**Kick-off: bench solvent pump for liquid chromatography (HPLC)**

Pharmaceutical and university laboratories buy our injectors and detectors, but have to go elsewhere for the pump that pushes solvent through the column. We will build our own, with its controls and pressure display in the same instrument. Plan on 300 a year.

**What it must do**
- Flow: settable from 0.1 to 8 mL/min in steps of 0.01, for eight-hour days.
- Pressure: 350 bar, continuously, at any flow.
- Flow ripple: under 2 % at 1 mL/min and 200 bar, or the detector's baseline suffers.
- Solvents: water, methanol, acetonitrile and dilute acid buffers.
- The user sets a pressure limit. A blockage anywhere must stop the pump without taking any wetted part above its rating.
- Air must be purged without disturbing the column.
- The user changes seals and line filter with hand tools, each within half an hour.
- An external controller can set the flow by a voltage.

**What it must fit**
- A bench bay 550 mm wide and 450 mm deep, under a shelf at 350 mm, including attached tubes and cables.
- One person lifts it: 20 kg at most.
- Solvent arrives in 1/8 in tube with a 1/4-28 flat-bottom fitting. The injector takes 1/16 in tube.
- 230 V mains through a standard detachable IEC cord, with all exposed metal earthed.

**Cost**
Factory cost no more than 2,500 euros, tooling spread over the first three years.

**Who makes it**
Our works has sheet-metal, turning, milling, grinding and gear-cutting shops, welding, painting, plating, plastics moulding and board assembly. Regular suppliers do forging, sand, die and investment casting, extrusion, spark erosion, heat treatment and springs, and stock chromatography fittings, motors and electrical parts.

The designer's answer:

**What the column asks of the drive**

1. **Rate the liquid end at 414 bar (6000 psi).** That is 18 % above the 350 bar asked for, and the pump's own loads below use it.

2. **Two plungers that take turns.** A syringe pump would be smoothest, but an hour at 8 mL/min is 480 mL. With a 40 mm bore that means 382 mm of stroke and 44 kN at 350 bar. One reciprocating plunger is cheap, but delivers nothing while it refills. With two, one delivers while the other refills and compresses.

3. **3.175 mm sapphire plungers, 10 mm stroke.** Each stroke displaces π/4 × 3.175² × 10 = 79 µL. Two strokes a turn give 9.99 mL/min at 63 cam rpm, or about 73 when compression takes part of each stroke. The force is 7.92 mm² × 41.4 MPa = 330 N. A 6.35 mm plunger would need four times the torque.

**One track for both plungers**

4. **A face cam with two rollers opposite each other.** Two edge cams on a cross shaft would have to be cut and phased as a pair. Here one track serves both plungers, and the frame's bores set them 180 degrees apart. The track's radius is 48 mm.

5. **A slow start to each stroke.** The cam rises for 260 degrees and returns in 100. Over the first 65 degrees the plunger moves at no more than 0.4 of full speed and covers 11.6 % of its stroke. That compresses the new charge while the other plunger still delivers. At lower pressure compression ends sooner and both deliver, so the motor must slow. A vane on the camshaft tells the controller when, and a trimmer sets how much.

6. **Stepper motor and 4 : 1 gears.** At full speed the cam lifts 2.77 mm per radian. With one plunger at full speed and the other at 0.4, the motor needs 330 × 2.77 × 1.4 / 4 = 320 N mm, before springs and friction. I estimate 390 N mm with them. A size 23 motor driven at 1.3 A should pull about 520. With 6.35 mm plungers it would need 1,070 N mm even at 350 bar, close to this motor's full 1.2 N m holding torque.

7. **Springs return the rods.** Each gives 34 to 50 N. While a plunger delivers, the track's slope is 2.77 / 48, so plunger and spring together (380 N) give a side force of only 22 N, which two bronze bushes in each guide take.

**Keeping 414 bar inside a short loop**

8. **Frame, drum and front bar carry the thrust.** It runs from cam through gear, shaft collar, rear bearing, drum and frame to two arms that hold the bar. The sheet-metal base carries none of it.

9. **The bar clamps the heads, not the arms.** It stands 0.5 mm off the arms. Four M6 screws at 4 N m give about 3.3 kN each, 13 kN in all. Pressure on the two 6.35 mm seal bores pushes the heads forward with 2 × 31.7 mm² × 41.4 MPa = 2.6 kN.

10. **The bar slides off for a seal change.** Two dowels stand 29.5 mm beyond its back face. The plungers reach at most 24 mm past the guides' noses, so the dowels carry the bar before the heads meet the sapphire.

11. **Bought seals and check valves.** The spring-loaded PTFE seal and its PPS backup ring share one 6.35 mm bore. Ruby-ball cartridges stand upright, so gravity closes them and bubbles rise with the flow.

**Purging, filtering and stopping**

12. **Order of flow: drain valve, filter, transducer, outlet.** A needle valve opens the line to waste ahead of the column. Two turns lift it 1.5 mm. The frit and the transducer's nuts are reached through two rear hatches.

13. **Limit the motor current as well as the pressure.** The controller acts on the transducer, and a separate comparator is to trip at 470 bar. A clogging frit lies ahead of the transducer and is not seen. At 520 N mm I expect the motor to stall at 550 to 650 bar, depending on the solvent, below the 700 bar rating of seals and transducer. At low speed 1.3 A could give up to 780 N mm, so the controller must lower the current there. That doesn't protect the parts rated at 414 bar, nor the seals from a sudden plug (see the check below). More current would give more reserve but raise both peaks.

**Fitting the bay**

14. **Control box beside the pump.** The pump reaches 305 mm above the bench. The 165 mm box on top of it would break the 350 mm limit. Behind it, 262 mm of pump and 238 mm of box make 500 mm, over the 450 allowed. Side by side they share a base 384 mm wide.

15. **Aluminium for the bulk, steel where it earns its mass.** Castings, outer shells and handles are aluminium. Cam, shaft and gears are steel, as are the two 1.5 mm inner chassis. Wetted metal is 316, except for the hardened 420 drain needle.

**Making 300 a year**

- Frame and drum: sand-cast A356, then machined. Dies would be spread over too few pieces for the cost aim. The shapes have 1.5 to 2 degrees of draft and 3 mm root fillets.
- Cam: 42CrMo4, turned, track milled, induction-hardened and polished. The track lies open to the cutter.
- Gear and pinion: hobbed. Shaft and rods: turned, milled and ground.
- Bar, heads, valve and filter bodies: machined 316 with drilled passages of 1.3 to 2.5 mm.
- Valve housings: turned from 12.7 mm hexagon. The outlet housing is also the filter cap, which saves a part.
- Shells and chassis: laser-cut, bent and painted, with no press tools. Panel and hatches likewise. The paint is masked off under the hatch screws' heads and under the nuts of switches, sockets and tube bushes.
- Trim, name strip and knob inlay: machined from PPS, which the solvents don't attack, and painted.
- Capillaries: 1.6 mm tube with 0.5 mm bore, cut and bent.
- Bought: motor, bearings, bushes, plungers, seals, cartridges, fittings, transducer, power supply, switches.

**Order of assembly**

1. Put the inner chassis with its tube bushes in the pan. Add feet, earth leads, drain valve, filter, transducer and capillaries, then hatches, deck and handles.
2. Wire the control box, screw it to the deck with the earth lead's ring under one screw, and close its cover.
3. Key the gear to the shaft, press on the cam, fit the bearings and set the shaft in the frame.
4. Screw on the drum. Add motor, vane, sensor and rear cover, then the guides with their springs and rods.
5. Screw the pump to the deck.
6. Put seals and backup rings in the heads, the heads in the bar, then cartridges and housings.
7. Slide the bar onto its dowels, tighten it crosswise and connect the tubes.
8. Prime, leak-test, calibrate and check the earth.

**Check against the brief**

- Flow: met by calculation, 0.01 to 9.99 mL/min at up to 73 cam rpm, against 0.1 to 8 asked. Eight-hour running is to be tested.
- 350 bar, continuously: to be tested. The parts are sized for 414, but the motor's reserve is small. Every stroke loads the heads afresh, so fatigue at their crossing bores has to be worked out.
- Ripple under 2 %: to be tested. It depends on firmware and the trimmer, which is only glued in place and needs a bracket. Unless the motor slows, two delivering plungers give 1.4 times the flow, so the slowing must be calculated for each pressure and solvent.
- Solvents: met for water, methanol and acetonitrile by the wetted materials, to be tested with acid buffers. The 420 needle resists them less well than 316 and must change to a cobalt alloy if it pits.
- Blockage: missed ahead of the transducer. A clogging frit can raise the line to an estimated 650 bar before the motor stalls. The seals' 700 bar allows that, but heads, valve and filter bodies are rated at 414. A sudden plug there could reach an estimated 840 bar for one stroke, above both ratings. There is no relief valve. For a blocked column the user's limit is to be tested; the comparator behind it trips only at 470 bar. Transducer and a relief valve to waste must sit at the front bar's outlet, the comparator tripping above 350 bar and the valve opening next, below 414. All that holds pressure ahead of them, from heads and seals to loops and front bar, must be rated for at least 1,000 bar, since the motor's 520 N mm on one plunger gives 520 × 4 / 2.77 = 751 N, or 948 bar before friction. At low speed 780 N mm would give about 1,420 bar, and where the cam is flatter any torque pushes harder, so I must find that peak before fixing the rating.
- Purge: missed. The drain opens 1.5 mm to a separate tube, but the valve doesn't shut off the column, which can lose its pressure back through the filter. A check valve between filter and outlet must hold it, so that the open drain still takes the pressure off the filter before a frit change. Where it sits, and how a blocked column is let down behind it, have to be worked out together with the transducer's move: the drain can't empty that side, and a transducer at the front bar can't read it.
- Seal and filter changes within half an hour: to be tested.
- External voltage: socket fitted; function to be tested.
- Bay, 550 × 450 × 350 mm: met. Width is 444 mm over the handles and about 463 with the outlet tube's tail, depth about 340 with the pump's own cables, which leaves 110 for the solvent line in front and the mains cord behind, height 305.
- Mass: met by estimate as drawn, 18 kg of the 20 allowed. The parts still to come must fit in the 2 kg left; to be weighed. The handles stand in line with the centre of mass, 71 mm from the base's front edge. Halfway along the base they would be 33 mm behind it, and the pump would carry nose-heavy and might tip out of the hands. Carrying it is still to be tested, as most of the mass rides above the handles. If it tips, they must sit higher.
- Tube connections: met, 1/4-28 flat-bottom inlet and 1/16 in outlet.
- Mains: met, C14 inlet.
- Earth: met in layout for the box, not yet for base and pump. The box has studs on its chassis, panel and both shells. The box screws' heads bear on paint, so one of them clamps the ring of a lead from the box chassis and carries the earth into the deck's pressed nut. But that screw clamps through a PA6 spacer, which creeps and can slacken the ring's contact, so the spacer under it must be metal. Inside the base, leads join the deck to the chassis and the chassis to the pan. The pump frame needs no lead, as its two M6 screws join bare metal to the deck's nuts. The trim, its name strip and the drain knob's inlay are only glued on and would have no earth in metal, so they are plastic. The hatches are earthed by their screws, and the metal bushes of switches, sockets and tubes by their nuts, all on spots masked from the paint. The bare handles are earthed by their screws into the chassis, the drain knob through its set screw, needle, valve and steel tubes. Anodising insulates, so the knob's thread for that screw must be tapped after it. The earth's continuity to base, pump and these parts is still to be tested.
- Cost of 2,500 euros: not costed. That comes before release, with tooling spread over 900 pumps. Sand castings, bent sheet, bought valves and the shared housing serve it.

One more trade-off: a lifted check ball leaves a ring only 0.4 mm wide, so the solvent must be filtered before the inlet.

I haven't yet drawn the pressure protection, the column's check valve, the metal spacer or the trimmer's bracket into the model that follows. I won't release it for making until all four are in and the open sums are done.

design.py (build123d, millimetres) builds the pieces and their assembly, and ends with product, the parts list, where each made piece names the folder of its shop programs. Part 1 of 3:

FILE: design.py
"""Dual-piston HPLC pump: 0.01 to 9.99 mL/min at up to 414 bar, with drain valve, filter and control box."""
from math import acos, atan, cos, degrees, pi, radians, sin, tan

from build123d import *


# Base
BASE_W, BASE_D, BASE_H, FOOT_D, FOOT_H, FOOT_SEAT = 384, 208, 62, 27, 14, 3.5
SHELL, SHELL_R, SHEET, RECESS, SHELL_PLAY = 3, 6, 1.5, 3, 0.6  # outer shells and their bend radius; chassis; play between bent pieces
BASE_TOP, BASE_MID, BASE_SEAM, FLOOR = FOOT_H + BASE_H, FOOT_H + BASE_H / 2, FOOT_H + 18, FOOT_H + SHELL + SHEET
FEET = [(x, y) for x in (-164, 164) for y in (25, BASE_D - 25)]
HANDLE_L, HANDLE_W, HANDLE_H, HANDLE_Z, HANDLE_SINK, POST_D, POST_L, POST_PITCH = 128, 8, 13, 48, 5.2, 11, 22, 112
HANDLE_R, FLUTE_W, FLUTE_DEPTH = 0.5, 11, 0.8  # the shallow channel along the bar's outer face
HANDLE_Y = 71  # in line with the centre of mass
POSTS = [HANDLE_Y + s * POST_PITCH / 2 for s in (-1, 1)]
PUMP_X, VALVE_X, LINK_X, LINK_PITCH, LINK_Y, LINK_RISE, OUTLET_X = -110, -32, 54, 32, -16, 3.5, 152
ROW_HIGH, ROW_LOW, LINK_IN, LINK_OUT = BASE_MID + 11, BASE_MID - 11, LINK_X - LINK_PITCH / 2, LINK_X + LINK_PITCH / 2
TUBE_BUSHES = [(x, z) for x in (PUMP_X, LINK_IN, LINK_OUT) for z in (ROW_HIGH, ROW_LOW)] + [(OUTLET_X, BASE_MID)]
TUBE_BUSH_D, TUBE_BUSH_TIP, TUBE_BUSH_H, TUBE_BUSH_BORE = 9, 3.5, 2.5, 3
TUBE_BUSH_THREAD, TUBE_BUSH_NECK, TUBE_BUSH_L, TUBE_BUSH_ROOM, TUBE_BUSH_ROOM_Z = 7, 6, 4, 4.4, 1.5  # M7 x 0.75
FILTER_X, BLOCK_Y, FILTER_L, FILTER_W, FILTER_H = -106, 180, 28, 24, 26  # filter and transducer stand behind the hatches
TRANSDUCER_X, TRANSDUCER_L, BLOCK_PITCH, FILTER_SCREW_Z = 112, 30, 16, -20
BLOCK_SCREWS = [(x, BLOCK_Y + s * BLOCK_PITCH / 2) for x in (FILTER_X - FILTER_SCREW_Z, TRANSDUCER_X) for s in (-1, 1)]
HATCH_X, HATCH_W, HATCH_H, HATCH_CUT, HATCH_PITCH, OPENING_R = 114, 124, 44, (100, 34), 112, 4
DRIP_HOLE, DRIP_Y = (90, 32), 36  # under the drain valve, for leaks and for a spanner on its tube nuts
BASE_STUDS, DECK_STUD = [(100, 50), (124, 50)], (112, 50)  # earth studs on the base's chassis and pan, and under the deck

# Pump frame. All of the pump is drawn with z toward the viewer, from the plate's front, and y up from the camshaft.
PLATE_Y, AXIS_H, PLATE_D, PLATE_T, DRAFT, CORNER_R, ROOT_R = 52, 137, 182, 12, 2, 4.5, 3
RIB_H, RIB_IN, RIB_OUT, RIB_TOP, SOLE_T = 46, 50, 66, 61, 13
ARM_L, ARM_IN, ARM_OUT, ARM_H, BOSS_D, WEB_H, WELL_H, WELL_FLOOR = 91.5, 74, 93, 56, 59, 48, 33, 8
TAG_W, TAG_H, TAG_Y, TAG_T = 56, 15, 67, 1
SOLE_BOLT_X, SOLE_BOLT_Z, SOLE_PAD_T, SOLE_PAD_W, SOLE_PAD_Z, SOLE_PAD_R = 34, 24, 13.5, 26, 12, 6
HEAD_X, BOLT_R, BOLT_SINK, DOWEL_D = 48, 83, 5, 5
HEADS = [(-HEAD_X, 0), (HEAD_X, 0)]
DRUM_BOLTS = [(BOLT_R * sin(radians(a)), BOLT_R * cos(radians(a))) for a in (0, 30, 65, 115, 150, 180, -150, -115, -65, -30)]
DOWELS = [(s * BOLT_R * sin(radians(57)), -s * BOLT_R * cos(radians(57))) for s in (-1, 1)]
BAR_BOLTS = [(x, y) for x in (-81.5, 81.5) for y in (-16, 16)]
PILOTS, PILOT_D, PILOT_L, PILOT_SINK, PILOT_PLAY = [(-82, 0), (82, 0)], 5, 50, 20, 0.1  # carry the bar before the heads reach the plungers
GUIDE_BOLT_R, GUIDE_BOLT_DIP = 20.5, 30  # both screws lie below the plunger, clear of the arm, so a guide fits only with its weep hole down
GUIDE_HOLES = [(s * GUIDE_BOLT_R * cos(radians(GUIDE_BOLT_DIP)), -GUIDE_BOLT_R * sin(radians(GUIDE_BOLT_DIP))) for s in (-1, 1)]
GUIDE_BOLTS = [(x + dx, y + dy) for x, y in HEADS for dx, dy in GUIDE_HOLES]

# Drum and drive
DRUM_D, DRUM_END, DRUM_DRAFT = 183, -134, 1.5
END_FLOAT = 0.5  # ahead of the front bearing; the springs keep the shaft back on the rear one
CAM_ROOM_D, MOTOR_ROOM_D, WALL_FRONT, WALL_BACK, MOTOR_Z = 152, 167, -58, -74, -72
MODULE, GEAR_TEETH, PINION_TEETH, BACKLASH = 1, 72, 18, 0.1
MOTOR_Y = -MODULE * (GEAR_TEETH + PINION_TEETH) / 2
MOTOR_W, MOTOR_L, MOTOR_PITCH, MOTOR_PILOT, MOTOR_SHAFT, MOTOR_FLAT = 56.4, 56, 47.14, 38.1, 8, 3.5  # NEMA 23
MOTOR_BOLTS = [(s * MOTOR_PITCH / 2, MOTOR_Y + t * MOTOR_PITCH / 2) for s in (-1, 1) for t in (-1, 1)]
MOTOR_PAD_W, MOTOR_PAD_L, MOTOR_PAD_Y, MOTOR_PAD_R = 59, 106, -21.5, 6.5
SENSOR_Y, SENSOR_PITCH, VANE_Z, VANE_R, VANE_HUB_R, VANE_T = 22, 21, -80, 15, 9, 1
VANE_SEAT_D, VANE_SEAT_L, VANE_FLAT, VANE_PLAY = 12, 0.8, 4, 0.05  # the flat is in line with the cam's key
SENSOR_BOLTS = [(s * SENSOR_PITCH / 2, SENSOR_Y) for s in (-1, 1)]
COVER_BOLTS = [((DRUM_D / 2 - 4) * cos(radians(a)), (DRUM_D / 2 - 4) * sin(radians(a))) for a in range(45, 360, 90)]
WALL_HOLES, WALL_HOLE_D = [(-50, 20), (50, 20)], 6.6  # for the screws of the milling fixture
DRUM_GLAND, DRUM_VENTS = (52, -40), [(x, 35) for x in range(-40, 41, 10)]
CABLE_LOOP_R, CABLE_LOOP_AT = 20, (51, -25, -100)  # the motor's cable lies in a loop beside the motor
FRONT_BEARING, REAR_BEARING, ROLLER = (15, 32, 9, 20.4), (17, 40, 12, 24.4), (6, 19, 6, 10.2)  # 6002, 6203, 626
STROKE, CAM_Z, CAM_WEB, CAM_LOW, TRACK_W, CAM_HUB_D, CAM_HUB_L = 10, -46, 8, 9.5, 10, 32, 14
# Cam angle and plunger speed. Each plunger compresses its charge slowly while the other still delivers, takes over, and returns fast
CAM_RISE, CAM_BLEND, CAM_TURN = [(0, 0), (10, 0.4), (65, 0.4), (80, 1), (245, 1), (260, 0)], 15, 44.5  # at CAM_TURN both rods stand level
CAM_SWEEP, CAM_TOP = sum((a1 - a0) * (v0 + v1) / 2 for (a0, v0), (a1, v1) in zip(CAM_RISE, CAM_RISE[1:])), CAM_RISE[-1][0]
CAM_LAW = [*CAM_RISE, *[(a, -CAM_SWEEP / (360 - CAM_TOP - CAM_BLEND)) for a in (CAM_TOP + CAM_BLEND, 360 - CAM_BLEND)], (360, 0)]
GEAR_W, REAR_BEARING_Z = 8, -68
PINION_Z, PINION_W, PINION_HUB_D, PINION_HUB_L = -57, 10, 15, 11
SHAFT_D, LEAD_D, STUB_D = 22, 16.9, 15  # collar, the lead that takes the cam onto its key before the press begins, rear stub
KEY_W, KEY_L, KEY_Z, KEY_FLOOR, KEYWAY_W, KEYWAY_TOP = 5, 28, -39.5, 5.5, 5.06, 10.8  # DIN 6885 key
ROLLER_LOW = CAM_Z + CAM_LOW + ROLLER[1] / 2
GUIDE_FLANGE_D, GUIDE_SEAT = 49, 42
GUIDE_D, NOSE_D, NOSE_Z, SPIGOT_D, SPIGOT_L, SPRING_ROOM_D, SPRING_END, WEEP_Z, GUIDE_BORE = 32, 28, 88, 10, 2, 21, 83, 78, 3.5
BUSH_D, BUSH_L, BUSH_END, ROD_D = 26, 15, 38, 20
FORK_L, SHIM_T, FORK_END, ROD_L, ROD_NOSE_D, ROD_END = 6, 0.5, 10.5, 69, 12, 92  # from the roller's axis
PIN_Z, PIN_D, PIN_L, PIN_THREAD = 35, 4, 14, 4.8  # DIN 427 M4 x 14
PIN_SINK, PIN_SINK_D, PIN_TAPPED = 3.7, 4.1, 11.5  # the pin's shank is sunk in the rod, so its end stays inside the guide
FORK_W, PIN_SLOT_L, PIN_SLOT_Z = ROLLER[2] + 2 * SHIM_T, STROKE + PIN_D + 1, ROLLER_LOW + STROKE / 2 + PIN_Z
SPRING_D, SPRING_WIRE, SPRING_COILS, SPRING_FREE = 18, 1.6, 8, 62

# Liquid end
BAR_Z, HEAD_PLAY = ARM_L + 0.5, 0.5  # the bar stands off the arms, so its screws (4 N m) always clamp the heads
BAR_W, BAR_H, BAR_T, BAR_SINK, BAR_EDGE, VALVE_Z, VALVE_HOLE = 178, 46, 34, 6, 1, 113, 13
INLET_Y, BAR_TOP_PORTS, BAR_LOW_PORTS = -7.5, (13, 23), (11, 23)
OUTLET_Y = 6
PLUNGER_D, PLUNGER_L, PLUNGER_FROM, CHAMBER_D, CHAMBER_END = 3.175, 42, 5, 3.5, 115  # 1/8 in sapphire
HOLDER_D, HOLDER_L, HOLDER_FLANGE_D, HOLDER_FLANGE_L, HOLDER_DOME_R, FLOAT = 5, 15, 6.8, 2.9, 40, 0.4  # the plunger's own steel end
CUP_D, CUP_PITCH, CUP_DEPTH, CUP_TAPPED = 8, 0.75, 10, 8.5  # M8 x 0.75 in the rod's nose, where the holder floats
NUT_AF, NUT_H, NUT_L, NUT_NECK_D, NUT_NECK_L = 10, 5, 7, 6.9, 1.5
HEAD_D, HEAD_END, SEAL_D, SEAL_L, RING_L, RING_BORE = 32, 123, 6.35, 3.5, 2.9, 3.25
RING_D = SEAL_D - 0.02  # the backup ring lies in the seal's own bore and backs the whole heel
SEAL_ROOM_L, SEAL_LEAD, RING_PLAY, LEAD_IN = SEAL_L + 0.5, 0.25, 0.1, 0.5  # the seals' lead-in is at 30 degrees, the others at 45
SEAL_Z, SEAL_END, SEAL_LEAD_L = NOSE_Z + SPIGOT_L + 0.5, NOSE_Z + SPIGOT_L + RING_L + SEAL_ROOM_L, SEAL_LEAD / tan(radians(30))
VALVE_D, VALVE_AF, HEX_FROM, HEX_TO = 12, 12.7, 31, 40  # M12 x 1; heights above the plunger
VALVE_FLOOR, VALVE_TAPPED, VALVE_NOSE, VALVE_THREAD, RELIEF_D, RELIEF_L = 4.8, 6.5, 5.3, 7.5, 10.6, 2
RECESS_D, CARTRIDGE_Z = 6.5, 4  # the recess that centres a cartridge
CARTRIDGE_D, CARTRIDGE_L, BALL_D, SEAT_L, SEAT_BORE, BALL_LIFT = 6.35, 10, 3.175, 4, 2, 0.5
BALL_Z = SEAT_L + (BALL_D**2 - SEAT_BORE**2) ** 0.5 / 2
CONE_THREAD, CONE_PITCH, CONE_TAPPED, CONE_DRILL, CONE_FROM, CONE_POCKET, CONE_DEPTH = 4.83, 25.4 / 32, 6, 4.05, 7.2, 1.65, 12  # 10-32 UNF coned port
CONE_ANGLE = 40  # of the standard port and its ferrule
FLAT_THREAD, FLAT_PITCH, FLAT_TAPPED, FLAT_DRILL, FLAT_DEPTH = 6.35, 25.4 / 28, 7.5, 5.5, 9  # 1/4-28 UNF flat-bottom port
FINE_BORE, INLET_BORE, TUBE_STOP_L = 1.3, 1.5, 3  # a valve housing's passage is that narrow only where it stops the tube
TUBE_D, TUBE_WALL, LINK_R, TUBE_R, HOSE_D, UNION_L, UNION_GAP = 1.6, 0.55, 3.2, 8, 3.2, 25, 6  # 1/16 x 0.020 in capillary, 1/8 in PTFE tube

# Drain valve: z toward the viewer, from the panel's back
BODY_W, BODY_H, BODY_L, BODY_TAPPED, BODY_BORE, DRAIN_Z, SEAT_Z, THROUGH_Z = 36, 22, 41, 16, 18, -24.5, -27.5, -35
VALVE_SCREWS, BONNET_HOLE, STEM_RING_BORE, STEM_RING_D, STEM_RING_L = [(-14, 0), (14, 0)], 20.5, 6.4, 12.8, 1.9
BONNET_D, BONNET_AF, BONNET_TOP, BONNET_NOSE_D, BONNET_THREAD, LIP_Z = 14, 17, 6.5, 12.6, -14, 0.5  # M14 x 1
BONNET_END = STEM_RING_L + RING_PLAY - BODY_BORE
NEEDLE_D, NEEDLE_PITCH, NEEDLE_TURNS, NEEDLE_THREAD, COLLAR_D, STEM_D, STEM_END = 8, 0.75, 2, (-14.5, -2.5), 7, 6, 19.5
COLLAR_Z, STEM_NECK_D, STEM_FLAT, NEEDLE_TIP_D, NEEDLE_ROOM_D = LIP_Z - NEEDLE_PITCH * NEEDLE_TURNS, 5.7, 2.5, 2, 7.8
SHANK_D, PACKING_D, NEEDLE_SEAT_D, NEEDLE_SEAT_L, LAND_D = 6.35, 9.53, 2.5, 8.5, 3.8  # 1/4 x 3/8 in seal; the seat is a 60 degree land, and its bore joins both through ports
NEEDLE_TIP, LAND_Z, NEEDLE_CONE = (SEAT_Z + (d - LAND_D) / 2 / tan(radians(30)) for d in (NEEDLE_TIP_D, NEEDLE_SEAT_D, SHANK_D))
KNOB_D, KNOB_FACE, KNOB_T, INLAY_D, INLAY_T, DISH_D, DISH_DEPTH, KNOB_WELL_D, KNOB_WELL_Z = 40, 24.5, 7, 37.5, 1, 14, 0.6, 10, 21.5
KNOB_HUB_D, KNOB_HUB_Z, KNOB_SCREW_Z = 16, 8.5, 13

# Control box: x from its middle
BOX_W, BOX_H, BOX_FRONT, BOX_GAP, BOX_SEAM, CHIN_Z, CHIN_Y, BEZEL_Y = 192, 165, -30, 7, 179, 124, -2, -26
BOX_X, BOX_Z = (BASE_W - BOX_W) / 2, BASE_TOP + BOX_GAP
BOX_TOP, BOX_FLOOR, BOX_MID_Y, REAR_Y = BOX_Z + BOX_H, BOX_Z + SHELL + SHEET, (BOX_FRONT + BASE_D) / 2, BASE_D - RECESS
VENTS, VENT_PITCH, VENT_W, VENT_L = 31, 5.5, 2.5, 26
PANEL_W, PANEL_H, PANEL_T, PANEL_Z, COLUMN_X, DIGIT_Z, LAMP_Z, BUTTON_Z, TRIMMER_X = 176, 96, 1, 193, 48, 214.5, 191.5, 162.5, 37
DIGIT_W, DIGIT_H, DIGIT_PITCH, WINDOW_W, WINDOW_H = 40, 26, 11, 32, 11
DIGIT_CUT, DISPLAY_PITCH, PANEL_STUD_Z, WALL_T = (36.4, 22.4), 42, 170, PANEL_T + SHEET
TRIM_L, TRIM_H, TRIM_T, TRIM_RIB, TRIM_WEB, TRIM_Z, STRIP_T = 185, 15, 3.5, 2, 1.5, 133, 1
SIDE_SCREW_Z, SOCKET_Y, SOCKET_Z, SOCKET_L = 154, 150, 124, 19
TAB_W, TAB_LOW, TAB_HIGH = 40, 147, 204
FLANGE_W, FLANGE_LOW, FLANGE_HIGH, FLANGE_PLAY, FLANGE_HOLE, FLANGE_SCREW_Z, COUNTERSINK = 20, 137, 236, 0.1, 13, 168, 6.7
FLANGE_SCREWS = [Pos(s * BOX_W / 2, y, FLANGE_SCREW_Z) * Rot(0, s * 90, 0) for s in (-1, 1) for y in (BEZEL_Y + FLANGE_HOLE, REAR_Y - FLANGE_HOLE)]
BOX_BOLTS = [(x, y) for x in (-77, 77) for y in (22, 165)]
BOARD_W, BOARD_D, BOARD_T, BOARD_Y, STANDOFF_L = 144, 84, 1.6, 58, 8
BOARD_HOLES = [(s * (BOARD_W / 2 - 5), t * (BOARD_D / 2 - 5)) for s in (-1, 1) for t in (-1, 1)]
HEADERS = {"limit": (-46, -36), "display": (-20, -36), "panel": (6, -36), "flow": (40, -36),
           "motor": (-66, 4), "supply": (-44, 34), "remote": (20, 36), "bridge": (46, 36)}
SUPPLY_X, SUPPLY_Y, SUPPLY_HOLES = -20, 152, [(x, y) for x in (-37, 37) for y in (-31, 31)]
INLET_AT, EARTH_AT, REMOTE_AT, GLAND_X, GLAND_Z = (60, 150), (25, 150), (-15, 150), -55, 135  # rear wall
SHELL_STUD = (55, 125)  # earth studs in the lower shell and the cover
STUD_FLANGE_D, STUD_FLANGE_H, STUD_HOLE = 5.5, 1, 6  # ISO 13918 PT M4 weld stud; the chassis clears its flange
INLET_CUT, REAR_VENTS, REAR_VENT_Z = (27.5, 32), 25, 215

CLEAR = {3: 3.4, 4: 4.5, 5: 5.5, 6: 6.6}  # holes for screws
CLINCH = {3: (4.2, 6.3, 1.5), 4: (5.4, 7.9, 2), 5: (6.4, 8.7, 2), 6: (8.7, 11, 4)}  # clinch nuts: hole, body, height
STANDOFF_D, GLAND_D, GLAND_HOLE, SOCKET_HOLE = 4.2, 12, 12.2, 8.2
TIGHT, BUSH_TIGHT, RUN_PLAY, BEARING_FIT = 0.025, 0.04, 0.04, 0.01  # on the diameter: pins and cam, bushes, running fits, k5 and H7 seats
CAM_BORE, GEAR_BORE = REAR_BEARING[0] + BEARING_FIT - TIGHT, REAR_BEARING[0] + RUN_PLAY
CUT = Mode.SUBTRACT

PUMP = Pos(PUMP_X, PLATE_Y, BASE_TOP + AXIS_H) * Rot(90, 0, 0)
VALVE = Pos(VALVE_X, RECESS + SHEET, BASE_MID) * Rot(90, 0, 0)
PANEL = Pos(BOX_X, BEZEL_Y - PANEL_T, 0) * Rot(90, 0, 0)
UP, DOWN, RIGHT, LEFT, BACK = Rot(-90, 0, 0), Rot(90, 0, 0), Rot(0, 90, 0), Rot(0, -90, 0), Rot(180, 0, 0)  # where z points in those frames


def at(place, x=0, y=0, z=0):
    return tuple((place * Pos(x, y, z)).position)


def on_pump(x, y, z):
    return at(PUMP, x, y, z)


def cam_lift(angle):
    """The roller's lift at a cam angle, and its rate in mm a radian."""
    swept = 0
    for (a0, v0), (a1, v1) in zip(CAM_LAW, CAM_LAW[1:]):
        run = min(angle, a1) - a0
        speed = v0 + (v1 - v0) * run / (a1 - a0)
        swept += run * (v0 + speed) / 2
        if angle <= a1:
            return STROKE * swept / CAM_SWEEP, degrees(STROKE * speed / CAM_SWEEP)


def on_track(angle, r, above=0):
    """Where the roller touches the cam at radius r, or the point so far above that along the normal."""
    lift, rate = cam_lift(angle)
    slope, reach = atan(rate / r), ROLLER[1] / 2 - above
    turn = radians(angle) + reach * sin(slope) / r
    return r * cos(turn), r * sin(turn), CAM_LOW + ROLLER[1] / 2 + lift - reach * cos(slope)


LIFT = cam_lift(180 - CAM_TURN)[0]
ROLLER_Z = ROLLER_LOW + LIFT
SPRING_L = SPRING_END - ROLLER_Z - ROD_L

# Tubes: corners of the centre line, and the radius at each
LOOP_END, BAR_END = HEX_TO - CONE_DEPTH, BAR_H / 2 - CONE_DEPTH
HOSE_END, BAR_HOSE_END = FLAT_DEPTH - HEX_TO, FLAT_DEPTH - BAR_H / 2
PORT_IN, VALVE_Y, DRAIN_Y = BODY_W / 2 - CONE_DEPTH, RECESS + SHEET - THROUGH_Z, RECESS + SHEET - DRAIN_Z
FILTER_INLET, LOW_LINK_Z = FILTER_X - HEX_TO + HEAD_D / 2, ROW_LOW + LINK_RISE

LINK_LEFT, LINK_RIGHT, DROP_Y, OUTLET_Z = LINK_X - UNION_GAP / 2, LINK_X + UNION_GAP / 2, -14, BASE_TOP + AXIS_H + OUTLET_Y
# Each link tube has a long leg across the base, so that it draws out and swings in its bush to part a union or to bypass the filter
VALVE_SLACK_Y, FILTER_SLACK_Y, TRANSDUCER_SLACK_Y, RISE_Y = 100, 140, 120, -2

TUBES = {
    "Left loop": ([on_pump(-HEAD_X, LOOP_END, VALVE_Z), on_pump(-HEAD_X, 69, VALVE_Z), on_pump(0, 67, BAR_Z + BAR_TOP_PORTS[0]),
                   on_pump(0, BAR_END, BAR_Z + BAR_TOP_PORTS[0])], [20, 25]),
    "Right loop": ([on_pump(HEAD_X, LOOP_END, VALVE_Z), on_pump(HEAD_X, 66, VALVE_Z), on_pump(0, 63, BAR_Z + BAR_TOP_PORTS[1]),
                    on_pump(0, BAR_END, BAR_Z + BAR_TOP_PORTS[1])], [17, 27]),
    "Pump line": ([on_pump(0, OUTLET_Y, BAR_Z + CONE_DEPTH), (PUMP_X, DROP_Y, OUTLET_Z), (PUMP_X, DROP_Y, ROW_HIGH), (PUMP_X, VALVE_Y, ROW_HIGH),
                   (VALVE_X - 36, VALVE_Y, BASE_MID), (VALVE_X - PORT_IN, VALVE_Y, BASE_MID)], [TUBE_R] * 4),
    "Drain tube": ([(VALVE_X - PORT_IN, DRAIN_Y, BASE_MID), (VALVE_X - 36, DRAIN_Y, BASE_MID), (PUMP_X, DRAIN_Y, ROW_LOW), (PUMP_X, -24, ROW_LOW),
                    (-132, -30, 34), (-160, -30, 48), (-211, -30, 51)], [TUBE_R, TUBE_R, 12, 35, 60]),
    "Valve line": ([(VALVE_X + PORT_IN, VALVE_Y, BASE_MID), (10, VALVE_Y, BASE_MID), (10, 70, BASE_MID), (-80, 70, BASE_MID), (-80, VALVE_SLACK_Y, ROW_HIGH),
                    (LINK_IN, VALVE_SLACK_Y, ROW_HIGH), (LINK_IN, LINK_Y, ROW_HIGH), (LINK_LEFT, LINK_Y, ROW_HIGH)], [TUBE_R] * 5 + [LINK_R]),
    "Filter feed": ([(LINK_RIGHT, LINK_Y, ROW_HIGH), (LINK_OUT, LINK_Y, ROW_HIGH), (LINK_OUT, FILTER_SLACK_Y, ROW_HIGH), (FILTER_INLET - 25, FILTER_SLACK_Y, ROW_HIGH),
                     (FILTER_INLET - 25, BLOCK_Y, ROW_LOW), (FILTER_INLET + CONE_DEPTH, BLOCK_Y, ROW_LOW)], [LINK_R] + [TUBE_R] * 3),
    "Filter return": ([(FILTER_X + FILTER_L - CONE_DEPTH, BLOCK_Y, ROW_LOW), (LINK_IN, BLOCK_Y, ROW_LOW), (LINK_IN, RISE_Y, ROW_LOW), (LINK_IN, LINK_Y, LOW_LINK_Z),
                       (LINK_LEFT, LINK_Y, LOW_LINK_Z)], [TUBE_R, TUBE_R, LINK_R]),
    "Transducer feed": ([(LINK_RIGHT, LINK_Y, LOW_LINK_Z), (LINK_OUT, LINK_Y, LOW_LINK_Z), (LINK_OUT, RISE_Y, ROW_LOW), (LINK_OUT, TRANSDUCER_SLACK_Y, ROW_LOW),
                         (TRANSDUCER_X + 60, TRANSDUCER_SLACK_Y, ROW_LOW), (TRANSDUCER_X + 60, BLOCK_Y, ROW_LOW),
                         (TRANSDUCER_X + TRANSDUCER_L / 2 - CONE_DEPTH, BLOCK_Y, ROW_LOW)], [LINK_R] + [TUBE_R] * 4),
    "Outlet tube": ([(TRANSDUCER_X - TRANSDUCER_L / 2 + CONE_DEPTH, BLOCK_Y, ROW_LOW), (TRANSDUCER_X - 36, BLOCK_Y, ROW_LOW), (TRANSDUCER_X - 36, VALVE_SLACK_Y, BASE_MID),
                     (OUTLET_X, VALVE_SLACK_Y, BASE_MID), (OUTLET_X, -40, BASE_MID), (196, -40, 42), (241, -40, 38)], [TUBE_R] * 3 + [12, 60]),
}
HOSES = [([on_pump(x, HOSE_END, VALVE_Z), on_pump(x, -80, VALVE_Z), on_pump(0, -80, BAR_Z + z), on_pump(0, BAR_HOSE_END, BAR_Z + z)], [23.5] * 2)
         for (x, _), z in zip(HEADS, BAR_LOW_PORTS)]


# Features that many pieces share

def barrel(d, z0, z1, mode=Mode.ADD):
    """A cylinder along z from z0 to z1, at each current location."""
    with Locations((0, 0, (z0 + z1) / 2)):
        Cylinder(d / 2, abs(z1 - z0), mode=mode)


def block(w, h, z0, z1, mode=Mode.ADD):
    with Locations((0, 0, (z0 + z1) / 2)):
        Box(w, h, abs(z1 - z0), mode=mode)


def taper(d0, d1, z0, z1, mode=Mode.ADD):
    with Locations((0, 0, (z0 + z1) / 2)):
        Cone(d0 / 2, d1 / 2, z1 - z0, mode=mode)


def hexagon(af, z0, z1):
    """A hexagon whose corners are chamfered at 45 degrees."""
    with BuildPart() as prism:
        with BuildSketch(Plane.XY.offset(z0)):
            RegularPolygon(af / 2, 6, major_radius=False)
        extrude(amount=z1 - z0)
        with BuildSketch(Plane.XZ):
            Polygon((0, z0), (0.49 * af, z0), (0.6 * af, z0 + 0.11 * af), (0.6 * af, z1 - 0.11 * af), (0.49 * af, z1), (0, z1), align=None)
        revolve(axis=Axis.Z, mode=Mode.INTERSECT)
    return prism.part


def tapped(d, depth):
    """A blind tapped hole, down from each current location."""
    barrel(d, -depth, 0, CUT)
    barrel(0.8 * d + 0.1, -depth - 0.6 * d, 0, CUT)


def cone_z(d):
    """Where the cone of a 10-32 port has that diameter."""
    return -CONE_FROM - (CONE_DRILL - d) / 2 / tan(radians(CONE_ANGLE / 2))


def coned_port(passage):
    """10-32 port for 1/16 in tube, down from each current location, with a passage below it."""
    barrel(CONE_THREAD, -CONE_TAPPED, 0, CUT)
    barrel(CONE_DRILL, -CONE_FROM, 0, CUT)
    taper(CONE_POCKET, CONE_DRILL, cone_z(CONE_POCKET), -CONE_FROM, CUT)
    barrel(CONE_POCKET, -CONE_DEPTH, 0, CUT)
    barrel(FINE_BORE, -CONE_DEPTH - passage, 0, CUT)


def flat_port(passage):
    """1/4-28 flat-bottom port for 1/8 in tube."""
    barrel(FLAT_THREAD, -FLAT_TAPPED, 0, CUT)
    barrel(FLAT_DRILL, -FLAT_DEPTH, 0, CUT)
    barrel(INLET_BORE, -FLAT_DEPTH - passage, 0, CUT)


def valve_port():
    """M12 x 1 port; a recess in its floor centres a cartridge and seals on it."""
    barrel(VALVE_D, VALVE_TAPPED - HEAD_D / 2, 0, CUT)
    barrel(VALVE_D - 1, VALVE_FLOOR - HEAD_D / 2, 0, CUT)
    barrel(RECESS_D, CARTRIDGE_Z - HEAD_D / 2, 0, CUT)


def seal_gland(d, depth=SEAL_ROOM_L):
    """Bore for a spring-loaded seal, with its lead-in."""
    barrel(d, -depth, 0, CUT)
    taper(d, d + 2 * SEAL_LEAD, -SEAL_LEAD_L, 0, CUT)


def folded(plane, corners, width, t=SHEET, r=SHEET, round_ends=0):
    """Sheet that follows a centre line, with an inside radius r at each bend."""
    with BuildPart() as sheet:
        with BuildSketch(plane):
            with BuildLine():
                FilletPolyline(corners, radius=r + t / 2) if len(corners) > 2 else Line(corners)
            trace(line_width=t)
        extrude(amount=width / 2, both=True)
        if round_ends:
            fillet(sheet.edges().filter_by(lambda e: abs(e.length - t) < 1e-4), round_ends)
    return sheet.part


def shell(width, y0, y1, rim, back):
    """A U of thick sheet, with its back at one height and its rims at another."""
    x, z = (width - SHELL) / 2, back + (SHELL if rim > back else -SHELL) / 2
    return folded(Plane.XZ.offset(-(y0 + y1) / 2), [(-x, rim), (-x, z), (x, z), (x, rim)], y1 - y0, SHELL, SHELL_R)


def gear_face(teeth):
    """Involute teeth of 20 degrees, the first on +x."""
    pitch = MODULE * teeth / 2
    base, root, tip = pitch * cos(radians(20)), pitch - 1.25 * MODULE, pitch + MODULE
    involute = lambda r: tan(acos(base / r)) - acos(base / r)
    half = lambda r: (pi / 2 - BACKLASH / MODULE) / teeth + involute(pitch) - involute(max(r, base))
    point = lambda r, side, turn=0: (r * cos(turn + side * half(r)), r * sin(turn + side * half(r)))
    with BuildLine() as tooth:
        for side in (-1, 1):
            Spline([point(root + (tip - root) * k / 4, side) for k in range(5)])
        RadiusArc(point(tip, 1), point(tip, -1), tip)
        RadiusArc(point(root, -1, 2 * pi / teeth), point(root, 1), root)
    return Face(Wire([edge.rotate(Axis.Z, 360 * k / teeth) for k in range(teeth) for edge in tooth.edges()]))


def keyed_bore(d, z0, z1):
    barrel(d, z0, z1, CUT)
    with Locations((KEYWAY_TOP / 2, 0)):
        block(KEYWAY_TOP, KEYWAY_W, z0, z1, CUT)


# Pump

def frame_casting(stock=0):
    """The frame as cast, with stock on its back, its sole and the arms' ends."""
    lean, sole = tan(radians(DRAFT)), -AXIS_H - 2 * stock - 3 * (stock == 0)
    with BuildSketch() as walls:
        with Locations((0, (WEB_H / 2 + sole) / 2)):
            Rectangle(2 * RIB_OUT, WEB_H / 2 - sole)
        with Locations([(s * (RIB_OUT + RIB_IN - 1.5) / 2, RIB_TOP / 2) for s in (-1, 1)]):
            Rectangle(RIB_OUT - RIB_IN + 1.5, RIB_TOP)
        with Locations([(s * (ARM_OUT + RIB_IN) / 2, 0) for s in (-1, 1)]):
            Rectangle(ARM_OUT - RIB_IN, ARM_H)
        with Locations(HEADS):
            Circle(BOSS_D / 2)
        fillet(walls.vertices().filter_by(lambda v: v.Y > -AXIS_H), CORNER_R)
    with BuildSketch(Plane.XY.offset(RIB_H)) as bay:
        with Locations((0, (SOLE_T - AXIS_H - WEB_H / 2 + 1.5) / 2)):
            Rectangle(2 * RIB_IN, AXIS_H - SOLE_T - WEB_H / 2 + 1.5)
        with Locations(HEADS):
            Circle(BOSS_D / 2 - RIB_H * lean, mode=CUT)
        fillet(bay.vertices(), CORNER_R + 1)
    with BuildSketch(Plane.XY.offset(RIB_H)) as well:
        Rectangle(2 * HEAD_X, WELL_H)
        with Locations(HEADS):
            Circle(BOSS_D / 2 - RIB_H * lean, mode=CUT)
        fillet(well.vertices(), CORNER_R + 1)
    back = PLATE_T + stock
    with BuildSketch(Plane.XY.offset(-back)) as outline:
        Circle(PLATE_D / 2)
        offset(walls.sketch, back * lean, kind=Kind.INTERSECTION, mode=Mode.ADD)
    with BuildPart() as frame:
        block(2 * PLATE_D, 2 * PLATE_D, -back, 0)
        extrude(walls.sketch, RIB_H, taper=DRAFT)
        extrude(bay.sketch, -RIB_H, taper=DRAFT, mode=CUT)
        extrude(well.sketch, WELL_FLOOR - RIB_H, taper=DRAFT, mode=CUT)
        fillet(frame.edges().filter_by(lambda e: abs(e.center().X) < PLATE_D - 1 and abs(e.center().Y) < PLATE_D - 1
                                       and any(abs(e.position_at(0).Z - z) + abs(e.position_at(1).Z - z) < 1e-3 for z in (0, WELL_FLOOR))), ROOT_R)
        extrude(outline.sketch, back + RIB_H, taper=DRAFT, mode=Mode.INTERSECT)
        with BuildSketch(Plane.XY.offset(RIB_H)):
            width = ARM_OUT - RIB_H * lean - ARM_IN
            with Locations([(s * (ARM_IN + width / 2), 0) for s in (-1, 1)]):
                RectangleRounded(width, ARM_H - 2 * RIB_H * lean, CORNER_R - RIB_H * lean)
        extrude(amount=ARM_L - RIB_H + stock, taper=DRAFT)
        with BuildSketch() as tag:  # pad for the pattern number
            with Locations((0, TAG_Y)):
                Rectangle(TAG_W, TAG_H)
            chamfer(tag.vertices(), 4)
        extrude(amount=TAG_T, taper=20)
    return frame.part


def make_frame():
    with BuildPart() as frame:
        add(frame_casting())
        split(bisect_by=Plane.XZ.offset(AXIS_H), keep=Keep.BOTTOM)
        with Locations(HEADS):
            barrel(GUIDE_D, -PLATE_T, RIB_H, CUT)
            barrel(GUIDE_FLANGE_D + 1, GUIDE_SEAT, RIB_H + 1, CUT)
        barrel(FRONT_BEARING[1] + BEARING_FIT, -PLATE_T, FRONT_BEARING[2] - PLATE_T + END_FLOAT, CUT)
        barrel(FRONT_BEARING[1] - 5, -PLATE_T, FRONT_BEARING[2] - PLATE_T + 1.5, CUT)
        with Locations(DRUM_BOLTS):
            barrel(CLEAR[5], -PLATE_T, 0, CUT)
            barrel(10, -BOLT_SINK, ROOT_R, CUT)
        with Locations(DOWELS):
            barrel(DOWEL_D - TIGHT, -PLATE_T, ROOT_R, CUT)
        with Locations([(x, y, ARM_L) for x, y in BAR_BOLTS]):
            tapped(6, 15)
        with Locations(PILOTS):
            barrel(PILOT_D - TIGHT, ARM_L - PILOT_SINK - 0.5, ARM_L, CUT)
            barrel(PILOT_D - 0.2, ARM_L - PILOT_SINK - 1.5, ARM_L, CUT)
        with Locations([(x, y, GUIDE_SEAT) for x, y in GUIDE_BOLTS]):
            tapped(3, 8)
        with BuildSketch(Plane.XY.offset(SOLE_PAD_Z)):  # flats under the washers
            with Locations([(s * SOLE_BOLT_X, SOLE_PAD_T - AXIS_H + SOLE_PAD_R + 1) for s in (-1, 1)]):
                RectangleRounded(SOLE_PAD_W, 2 * SOLE_PAD_R + 2, SOLE_PAD_R)
        extrude(amount=RIB_H, mode=CUT)
        with Locations([Pos(s * SOLE_BOLT_X, -AXIS_H, SOLE_BOLT_Z) * UP for s in (-1, 1)]):
            barrel(CLEAR[6], 0, SOLE_T + 3, CUT)
    return frame.part


def drum_rooms():
    """The cam room and the motor room as cast, each running on past its end of the drum."""
    lean, past = 2 * tan(radians(DRUM_DRAFT)), 5
    with BuildPart() as rooms:
        taper(CAM_ROOM_D + (WALL_FRONT + PLATE_T) * lean, CAM_ROOM_D + past * lean, WALL_FRONT, past - PLATE_T)
        taper(MOTOR_ROOM_D + past * lean, MOTOR_ROOM_D + (DRUM_END - WALL_BACK) * lean, DRUM_END - past, WALL_BACK)
        fillet(rooms.edges().filter_by(GeomType.CIRCLE).sort_by(Axis.Z)[1:3], ROOT_R)
    return rooms.part


def make_drum():
    with BuildPart() as drum:
        barrel(DRUM_D, DRUM_END, -PLATE_T)
        add(drum_rooms(), mode=CUT)
        barrel(REAR_BEARING[1] + BEARING_FIT, REAR_BEARING_Z, WALL_FRONT, CUT)
        barrel(REAR_BEARING[1] - 8, WALL_BACK, WALL_FRONT, CUT)
        with Locations((0, MOTOR_Y)):
            barrel(MOTOR_PILOT + 0.1, WALL_BACK, WALL_FRONT, CUT)
        with Locations(WALL_HOLES):
            barrel(WALL_HOLE_D, WALL_BACK, WALL_FRONT, CUT)
        with BuildSketch(Plane.XY.offset(MOTOR_Z)):
            with Locations((0, MOTOR_PAD_Y)):
                RectangleRounded(MOTOR_PAD_W, MOTOR_PAD_L, MOTOR_PAD_R)
        extrude(amount=-ROOT_R - 2, mode=CUT)
        with Locations([(x, y, -PLATE_T) for x, y in DRUM_BOLTS]):
            tapped(5, 12)
        with Locations(DOWELS):
            barrel(DOWEL_D + RUN_PLAY, -PLATE_T - 10, -PLATE_T, CUT)
        for d, z, holes in ((4, MOTOR_Z, MOTOR_BOLTS), (3, MOTOR_Z, SENSOR_BOLTS), (3, DRUM_END, COVER_BOLTS)):
            with Locations([Pos(x, y, z) * BACK for x, y in holes]):
                tapped(d, 8.5)
    return drum.part


def make_drum_cover():
    with BuildPart() as cover:
        with BuildSketch():
            Circle(DRUM_D / 2)
            with Locations(COVER_BOLTS):
                Circle(CLEAR[3] / 2, mode=CUT)
            with Locations(DRUM_GLAND):
                Circle(GLAND_HOLE / 2, mode=CUT)
            with Locations(DRUM_VENTS):
                SlotOverall(40, 3, rotation=90, mode=CUT)
        extrude(amount=SHEET)
    return cover.part


def make_cam():  # its track and the gear teeth are greased at assembly
    with BuildLine() as rims:
        for r in (HEAD_X - TRACK_W / 2 - 1, HEAD_X + TRACK_W / 2 + 1):
            Spline([on_track(2.5 * k, r) for k in range(144)], periodic=True)
    with BuildPart() as cam:
        barrel(2 * HEAD_X + TRACK_W, CAM_WEB, CAM_LOW + STROKE + 1)
        barrel(2 * HEAD_X - TRACK_W, CAM_WEB, CAM_LOW + STROKE + 1, CUT)
        extrude(Face.make_surface_from_curves(*rims.edges()), 2 * STROKE, dir=(0, 0, 1), mode=CUT)
        barrel(2 * HEAD_X + TRACK_W + 2, 0, CAM_WEB)
        barrel(CAM_HUB_D, 0, CAM_HUB_L)
        keyed_bore(CAM_BORE, 0, CAM_HUB_L)
        taper(CAM_BORE + 2 * LEAD_IN, CAM_BORE, 0, LEAD_IN, CUT)
    return cam.part


def make_camshaft():  # gear and cam go on from the front and thrust on the collar; the rear bearing has a seat of its own
    with BuildPart() as shaft:
        barrel(FRONT_BEARING[0] + BEARING_FIT, -PLATE_T, FRONT_BEARING[2] - PLATE_T)
        barrel(LEAD_D, CAM_Z + CAM_HUB_L, -PLATE_T)
        barrel(REAR_BEARING[0] + BEARING_FIT, REAR_BEARING_Z, CAM_Z + CAM_HUB_L)
        barrel(SHAFT_D, REAR_BEARING_Z + REAR_BEARING[2], CAM_Z - GEAR_W)
        barrel(STUB_D, VANE_Z, REAR_BEARING_Z)
        barrel(VANE_SEAT_D, VANE_Z - VANE_SEAT_L, VANE_Z)
        chamfer([e for z in (FRONT_BEARING[2] - PLATE_T, REAR_BEARING_Z) for e in
                 shaft.edges().filter_by_position(Axis.Z, z, z).sort_by(SortBy.LENGTH)[-1:]], LEAD_IN)
        with BuildSketch(Plane.YZ.offset(KEY_FLOOR)):
            with Locations((0, KEY_Z)):
                SlotOverall(KEY_L, KEY_W, rotation=90)
        extrude(amount=KEY_W, mode=CUT)
        with Locations((VANE_FLAT + VANE_SEAT_D / 2, 0)):
            block(VANE_SEAT_D, VANE_SEAT_D, VANE_Z - VANE_SEAT_L, VANE_Z, CUT)
        with Locations(Pos(0, 0, VANE_Z - VANE_SEAT_L) * BACK):
            tapped(4, 9)
    return shaft.part


def make_gear():
    with BuildPart() as gear:
        extrude(gear_face(GEAR_TEETH), GEAR_W, dir=(0, 0, 1))
        keyed_bore(GEAR_BORE, 0, GEAR_W)
    return gear.part


def make_pinion():
    with BuildPart() as pinion:
        extrude(gear_face(PINION_TEETH), PINION_W, dir=(0, 0, 1))
        barrel(PINION_HUB_D, -PINION_HUB_L, 0)
        barrel(MOTOR_SHAFT, -PINION_HUB_L, PINION_W, CUT)
        with Locations(Pos(0, 0, -PINION_HUB_L / 2) * UP):
            barrel(3, 0, PINION_HUB_D, CUT)
    return pinion.part

def make_vane():  # its two edges mark where each plunger starts forward
    with BuildSketch() as seat:
        Circle(VANE_SEAT_D / 2 + VANE_PLAY)
        split(bisect_by=Plane.YZ.offset(VANE_FLAT + VANE_PLAY), keep=Keep.BOTTOM)
    with BuildPart() as vane:
        with BuildSketch():
            Circle(VANE_R)
            split(bisect_by=Plane.YZ)
            Circle(VANE_HUB_R)
            add(seat.sketch, mode=CUT)
        extrude(amount=VANE_T)
    return vane.part


def make_guide():
    with BuildPart() as guide:
        barrel(GUIDE_D - RUN_PLAY - BUSH_TIGHT, -PLATE_T, GUIDE_SEAT)  # the bushes swell it
        barrel(GUIDE_FLANGE_D, GUIDE_SEAT, RIB_H)
        barrel(NOSE_D, RIB_H, NOSE_Z)
        barrel(SPIGOT_D - RUN_PLAY, NOSE_Z, NOSE_Z + SPIGOT_L)  # centres the head and holds the backup ring
        chamfer(guide.edges().sort_by(Axis.Z)[-1], LEAD_IN)
        barrel(BUSH_D, -PLATE_T, BUSH_END, CUT)  # H7, for ISO 2795 bushes
        barrel(SPRING_ROOM_D, BUSH_END, SPRING_END, CUT)
        barrel(GUIDE_BORE, SPRING_END, NOSE_Z + SPIGOT_L, CUT)
        with Locations(GUIDE_HOLES):
            barrel(CLEAR[3], GUIDE_SEAT, RIB_H, CUT)
        with BuildSketch(Plane.XZ):
            with Locations((0, PIN_SLOT_Z)):
                SlotOverall(PIN_SLOT_L, PIN_D + 0.1, rotation=90)
            with Locations((0, WEEP_Z)):
                Circle(1.5)
        extrude(amount=GUIDE_D, mode=CUT)
    return guide.part


def make_push_rod():
    with BuildPart() as rod:
        barrel(ROD_D - RUN_PLAY, -FORK_L, ROD_L)
        chamfer(rod.edges().filter_by(GeomType.CIRCLE), 0.5)
        barrel(ROD_NOSE_D, ROD_L, ROD_END)
        barrel(CUP_D, ROD_END - CUP_TAPPED, ROD_END, CUT)
        barrel(CUP_D - CUP_PITCH, ROD_END - CUP_DEPTH, ROD_END, CUT)
        block(FORK_W, ROD_D, -FORK_L, FORK_END, CUT)
        with Locations(RIGHT):
            barrel(ROLLER[0] - TIGHT, -ROD_D, ROD_D, CUT)
        with Locations(Pos(0, -ROD_D / 2, PIN_Z) * DOWN):
            barrel(PIN_SINK_D, -PIN_SINK, 0, CUT)
            tapped(PIN_D, PIN_TAPPED)
    return rod.part


def make_plunger_nut():  # seats on the rod and leaves the holder free to follow the seal; it only draws the plunger back
    with BuildPart() as nut:
        barrel(CUP_D, -NUT_L, -NUT_NECK_L)
        chamfer(nut.edges().filter_by(GeomType.CIRCLE), 0.49)
        barrel(NUT_NECK_D, -NUT_NECK_L, 0)
        add(hexagon(NUT_AF, 0, NUT_H))
        barrel(HOLDER_D + FLOAT, -NUT_L, NUT_H, CUT)
    return nut.part


def make_spring():  # 1.6 N/mm: 34 to 50 N over the stroke
    return make_sleeve(SPRING_D - 2 * SPRING_WIRE, SPRING_D, SPRING_L)


def make_backup_ring():
    with BuildPart() as ring:
        barrel(RING_D, 0, RING_L)
        barrel(RING_BORE, 0, RING_L, CUT)
        taper(RING_BORE + 2 * LEAD_IN, RING_BORE, 0, LEAD_IN, CUT)  # for the plunger's tip, on the side away from the seal
    return ring.part


def make_head():
    with BuildPart() as head:
        barrel(HEAD_D, NOSE_Z, HEAD_END)
        chamfer(head.edges().filter_by(GeomType.CIRCLE), 0.5)
        barrel(SPIGOT_D, NOSE_Z, SEAL_Z, CUT)
        with Locations(Pos(0, 0, SEAL_Z) * BACK):
            seal_gland(SEAL_D, SEAL_END - SEAL_Z)
        barrel(CHAMBER_D, NOSE_Z, CHAMBER_END, CUT)
        with Locations(Pos(0, HEAD_D / 2, VALVE_Z) * UP, Pos(0, -HEAD_D / 2, VALVE_Z) * DOWN):
            valve_port()
            barrel(FINE_BORE, -HEAD_D / 2, 0, CUT)
    return head.part


def make_front_bar():  # holds the heads; the port in its front feeds the inlet tee, and the outlet tee lies above it
    with BuildPart() as bar:
        block(BAR_W, BAR_H, 0, BAR_T)
        chamfer(bar.edges().group_by(Axis.Z)[-1], BAR_EDGE)
        with Locations(BAR_BOLTS):
            barrel(CLEAR[6], 0, BAR_T, CUT)
            barrel(11, BAR_T - BAR_SINK, BAR_T, CUT)
        with Locations(PILOTS):
            barrel(PILOT_D + PILOT_PLAY, 0, PILOT_L - PILOT_SINK, CUT)
            barrel(PILOT_D - 0.2, 0, PILOT_L - PILOT_SINK + 1, CUT)
        with Locations(HEADS):
            barrel(HEAD_D + HEAD_PLAY, 0, HEAD_END - BAR_Z, CUT)
            with Locations(Pos(0, 0, VALVE_Z - BAR_Z) * UP):
                barrel(VALVE_HOLE, -BAR_H, BAR_H, CUT)
        with Locations([Pos(0, BAR_H / 2, z) * UP for z in BAR_TOP_PORTS]):
            coned_port(BAR_END - OUTLET_Y)
        with Locations(Pos(0, OUTLET_Y, 0) * BACK):
            coned_port(BAR_TOP_PORTS[1] - CONE_DEPTH + 1)
        with Locations([Pos(0, -BAR_H / 2, z) * DOWN for z in BAR_LOW_PORTS]):
            flat_port(INLET_Y - BAR_HOSE_END)
        with Locations((0, INLET_Y, BAR_T)):
            flat_port(BAR_T - FLAT_DEPTH - BAR_LOW_PORTS[0] + 1)
    return bar.part


def valve_housing(port, port_depth):
    with BuildPart() as housing:
        barrel(VALVE_D, VALVE_THREAD, HEX_FROM - RELIEF_L)
        chamfer(housing.edges().filter_by(GeomType.CIRCLE), 0.69)
        barrel(RELIEF_D, VALVE_NOSE, HEX_FROM)
        add(hexagon(VALVE_AF, HEX_FROM, HEX_TO))
        barrel(CARTRIDGE_D + 0.05, VALVE_NOSE, CARTRIDGE_Z + CARTRIDGE_L, CUT)
        taper(CARTRIDGE_D + 0.05 + 2 * LEAD_IN, CARTRIDGE_D + 0.05, VALVE_NOSE, VALVE_NOSE + LEAD_IN, CUT)
        barrel(SEAT_BORE, VALVE_NOSE, HEX_TO - port_depth - TUBE_STOP_L, CUT)
        with Locations((0, 0, HEX_TO)):
            port(TUBE_STOP_L)
    return housing.part


def make_outlet_housing():
    return valve_housing(coned_port, CONE_DEPTH)


def make_inlet_housing():
    return valve_housing(flat_port, FLAT_DEPTH)


def make_tube(corners, radii, d=TUBE_D, wall=TUBE_WALL):
    with BuildPart() as tube:
        with BuildLine() as path:
            points, last = [Vector(p) for p in corners], Vector(corners[0])
            for before, corner, after, r in zip(points, points[1:], points[2:], radii):
                way_in, way_out = (corner - before).normalized(), (after - corner).normalized()
                reach = r * tan(radians(way_in.get_angle(way_out)) / 2)
                Line(last, corner - way_in * reach)
                last = corner + way_out * reach
                TangentArc(corner - way_in * reach, last, tangent=way_in)
            Line(last, points[-1])
        with BuildSketch(Plane(points[0], z_dir=points[1] - points[0])):
            Circle(d / 2)
            Circle(d / 2 - wall, mode=CUT)
        sweep(path=path.line)
    return tube.part


# Base

def make_deck():
    with BuildPart() as deck:
        add(shell(BASE_W, 0, BASE_D, BASE_SEAM, BASE_TOP))
        with Locations([(PUMP_X + s * SOLE_BOLT_X, PLATE_Y - SOLE_BOLT_Z) for s in (-1, 1)]):
            barrel(CLINCH[6][0], BASE_MID, BASE_TOP, CUT)
        with Locations([(BOX_X + x, y) for x, y in BOX_BOLTS]):
            barrel(CLINCH[4][0], BASE_MID, BASE_TOP, CUT)
        with Locations([Pos(0, y, HANDLE_Z) * RIGHT for y in POSTS]):
            barrel(CLEAR[5] + 2 * SHELL_PLAY, -BASE_W, BASE_W, CUT)
    return deck.part


def base_floor_holes(foot_hole):
    for d, holes in ((foot_hole, FEET), (CLEAR[4], BLOCK_SCREWS)):
        with Locations(holes):
            barrel(d, 0, FLOOR, CUT)
    with BuildSketch() as drip:
        with Locations((VALVE_X, DRIP_Y)):
            RectangleRounded(*DRIP_HOLE, OPENING_R)
    extrude(drip.sketch, FLOOR, mode=CUT)


def make_pan():
    with BuildPart() as pan:
        add(shell(BASE_W, 0, BASE_D, BASE_SEAM - SHELL_PLAY, FOOT_H))
        base_floor_holes(CLEAR[5])
    return pan.part


def make_base_chassis():  # front panel, floor, rear wall and two flanges for the handles
    inside, low, top = BASE_W - 2 * SHELL, FLOOR - SHEET / 2, BASE_TOP - SHELL
    front, rear, side = RECESS + SHEET / 2, REAR_Y - SHEET / 2, (inside - SHEET) / 2
    with BuildPart() as chassis:
        add(folded(Plane.YZ, [(front, BASE_MID), (front, low), (rear, low), (rear, BASE_MID)], inside - 2 * SHELL_R))
        add(folded(Plane.XZ.offset(-HANDLE_Y), [(-side, HANDLE_Z + 10), (-side, low), (side, low), (side, HANDLE_Z + 10)], POST_PITCH + 16, r=SHELL_R - SHEET))
        for y in (front, rear):
            add(folded(Plane.YZ, [(y, FLOOR + SHEET), (y, top)], inside - 2 * SHELL_PLAY, round_ends=SHELL_R))
        with BuildSketch(Plane.XZ):
            with Locations(TUBE_BUSHES):
                Circle(TUBE_BUSH_THREAD / 2 + 0.1)
            with Locations((VALVE_X, BASE_MID)):
                Circle(BONNET_HOLE / 2)
                with Locations(VALVE_SCREWS):
                    Circle(CLEAR[3] / 2)
        extrude(amount=-RECESS - SHEET, mode=CUT)
        with BuildSketch(Plane.XZ.offset(-REAR_Y)):
            with Locations((BOX_X + GLAND_X, BASE_MID)):
                Circle(GLAND_HOLE / 2)
            with Locations((-HATCH_X, BASE_MID), (HATCH_X, BASE_MID)):
                RectangleRounded(*HATCH_CUT, OPENING_R)
                with GridLocations(HATCH_PITCH, 0, 2, 1):
                    Circle(CLINCH[3][0] / 2)
        extrude(amount=SHEET, mode=CUT)
        base_floor_holes(CLINCH[5][0])
        for d, stud in zip((4, STUD_HOLE), BASE_STUDS):
            with Locations(stud):
                barrel(d, 0, FLOOR, CUT)
        with Locations([Pos(0, y, HANDLE_Z) * RIGHT for y in POSTS]):
            barrel(CLINCH[5][0], -BASE_W, BASE_W, CUT)
    return chassis.part


def make_hatch():
    with BuildPart() as hatch:
        with BuildSketch():
            RectangleRounded(HATCH_W, HATCH_H, OPENING_R)
            with GridLocations(HATCH_PITCH, 0, 2, 1):
                Circle(CLEAR[3] / 2, mode=CUT)
        extrude(amount=SHEET)
    return hatch.part


def make_handle_bar():
    with BuildPart() as bar:
        with BuildSketch(Plane.XZ):
            with Locations((0, HANDLE_W / 2)):
                RectangleRounded(HANDLE_H, HANDLE_W, HANDLE_R)
            with Locations((0, HANDLE_W)):
                RectangleRounded(FLUTE_W, 2 * FLUTE_DEPTH, HANDLE_R, mode=CUT)
        extrude(amount=HANDLE_L / 2, both=True)
        with Locations((0, -POST_PITCH / 2, HANDLE_W), (0, POST_PITCH / 2, HANDLE_W)):
            CounterBoreHole(CLEAR[5] / 2, 4.5, HANDLE_SINK)
    return bar.part


def make_handle_post():
    return make_sleeve(CLEAR[5], POST_D, POST_L)


def make_tube_bush():  # hollow behind a thin lip, so that a tube's bends pass through it and the tube can swing
    with BuildPart() as bush:
        barrel(TUBE_BUSH_THREAD, -TUBE_BUSH_L, 0.1 - SHEET)
        chamfer(bush.edges().sort_by(Axis.Z)[0], 0.5)
        barrel(TUBE_BUSH_NECK, -SHEET, 0)
        barrel(TUBE_BUSH_D, 0, 0.5)
        taper(TUBE_BUSH_D, TUBE_BUSH_TIP, 0.5, TUBE_BUSH_H)
        barrel(TUBE_BUSH_BORE, -TUBE_BUSH_L, TUBE_BUSH_H, CUT)
        barrel(TUBE_BUSH_ROOM, -TUBE_BUSH_L, TUBE_BUSH_ROOM_Z, CUT)
        taper(TUBE_BUSH_ROOM, 0, TUBE_BUSH_ROOM_Z, TUBE_BUSH_ROOM_Z + TUBE_BUSH_ROOM / 2 / tan(radians(59)), CUT)
    return bush.part
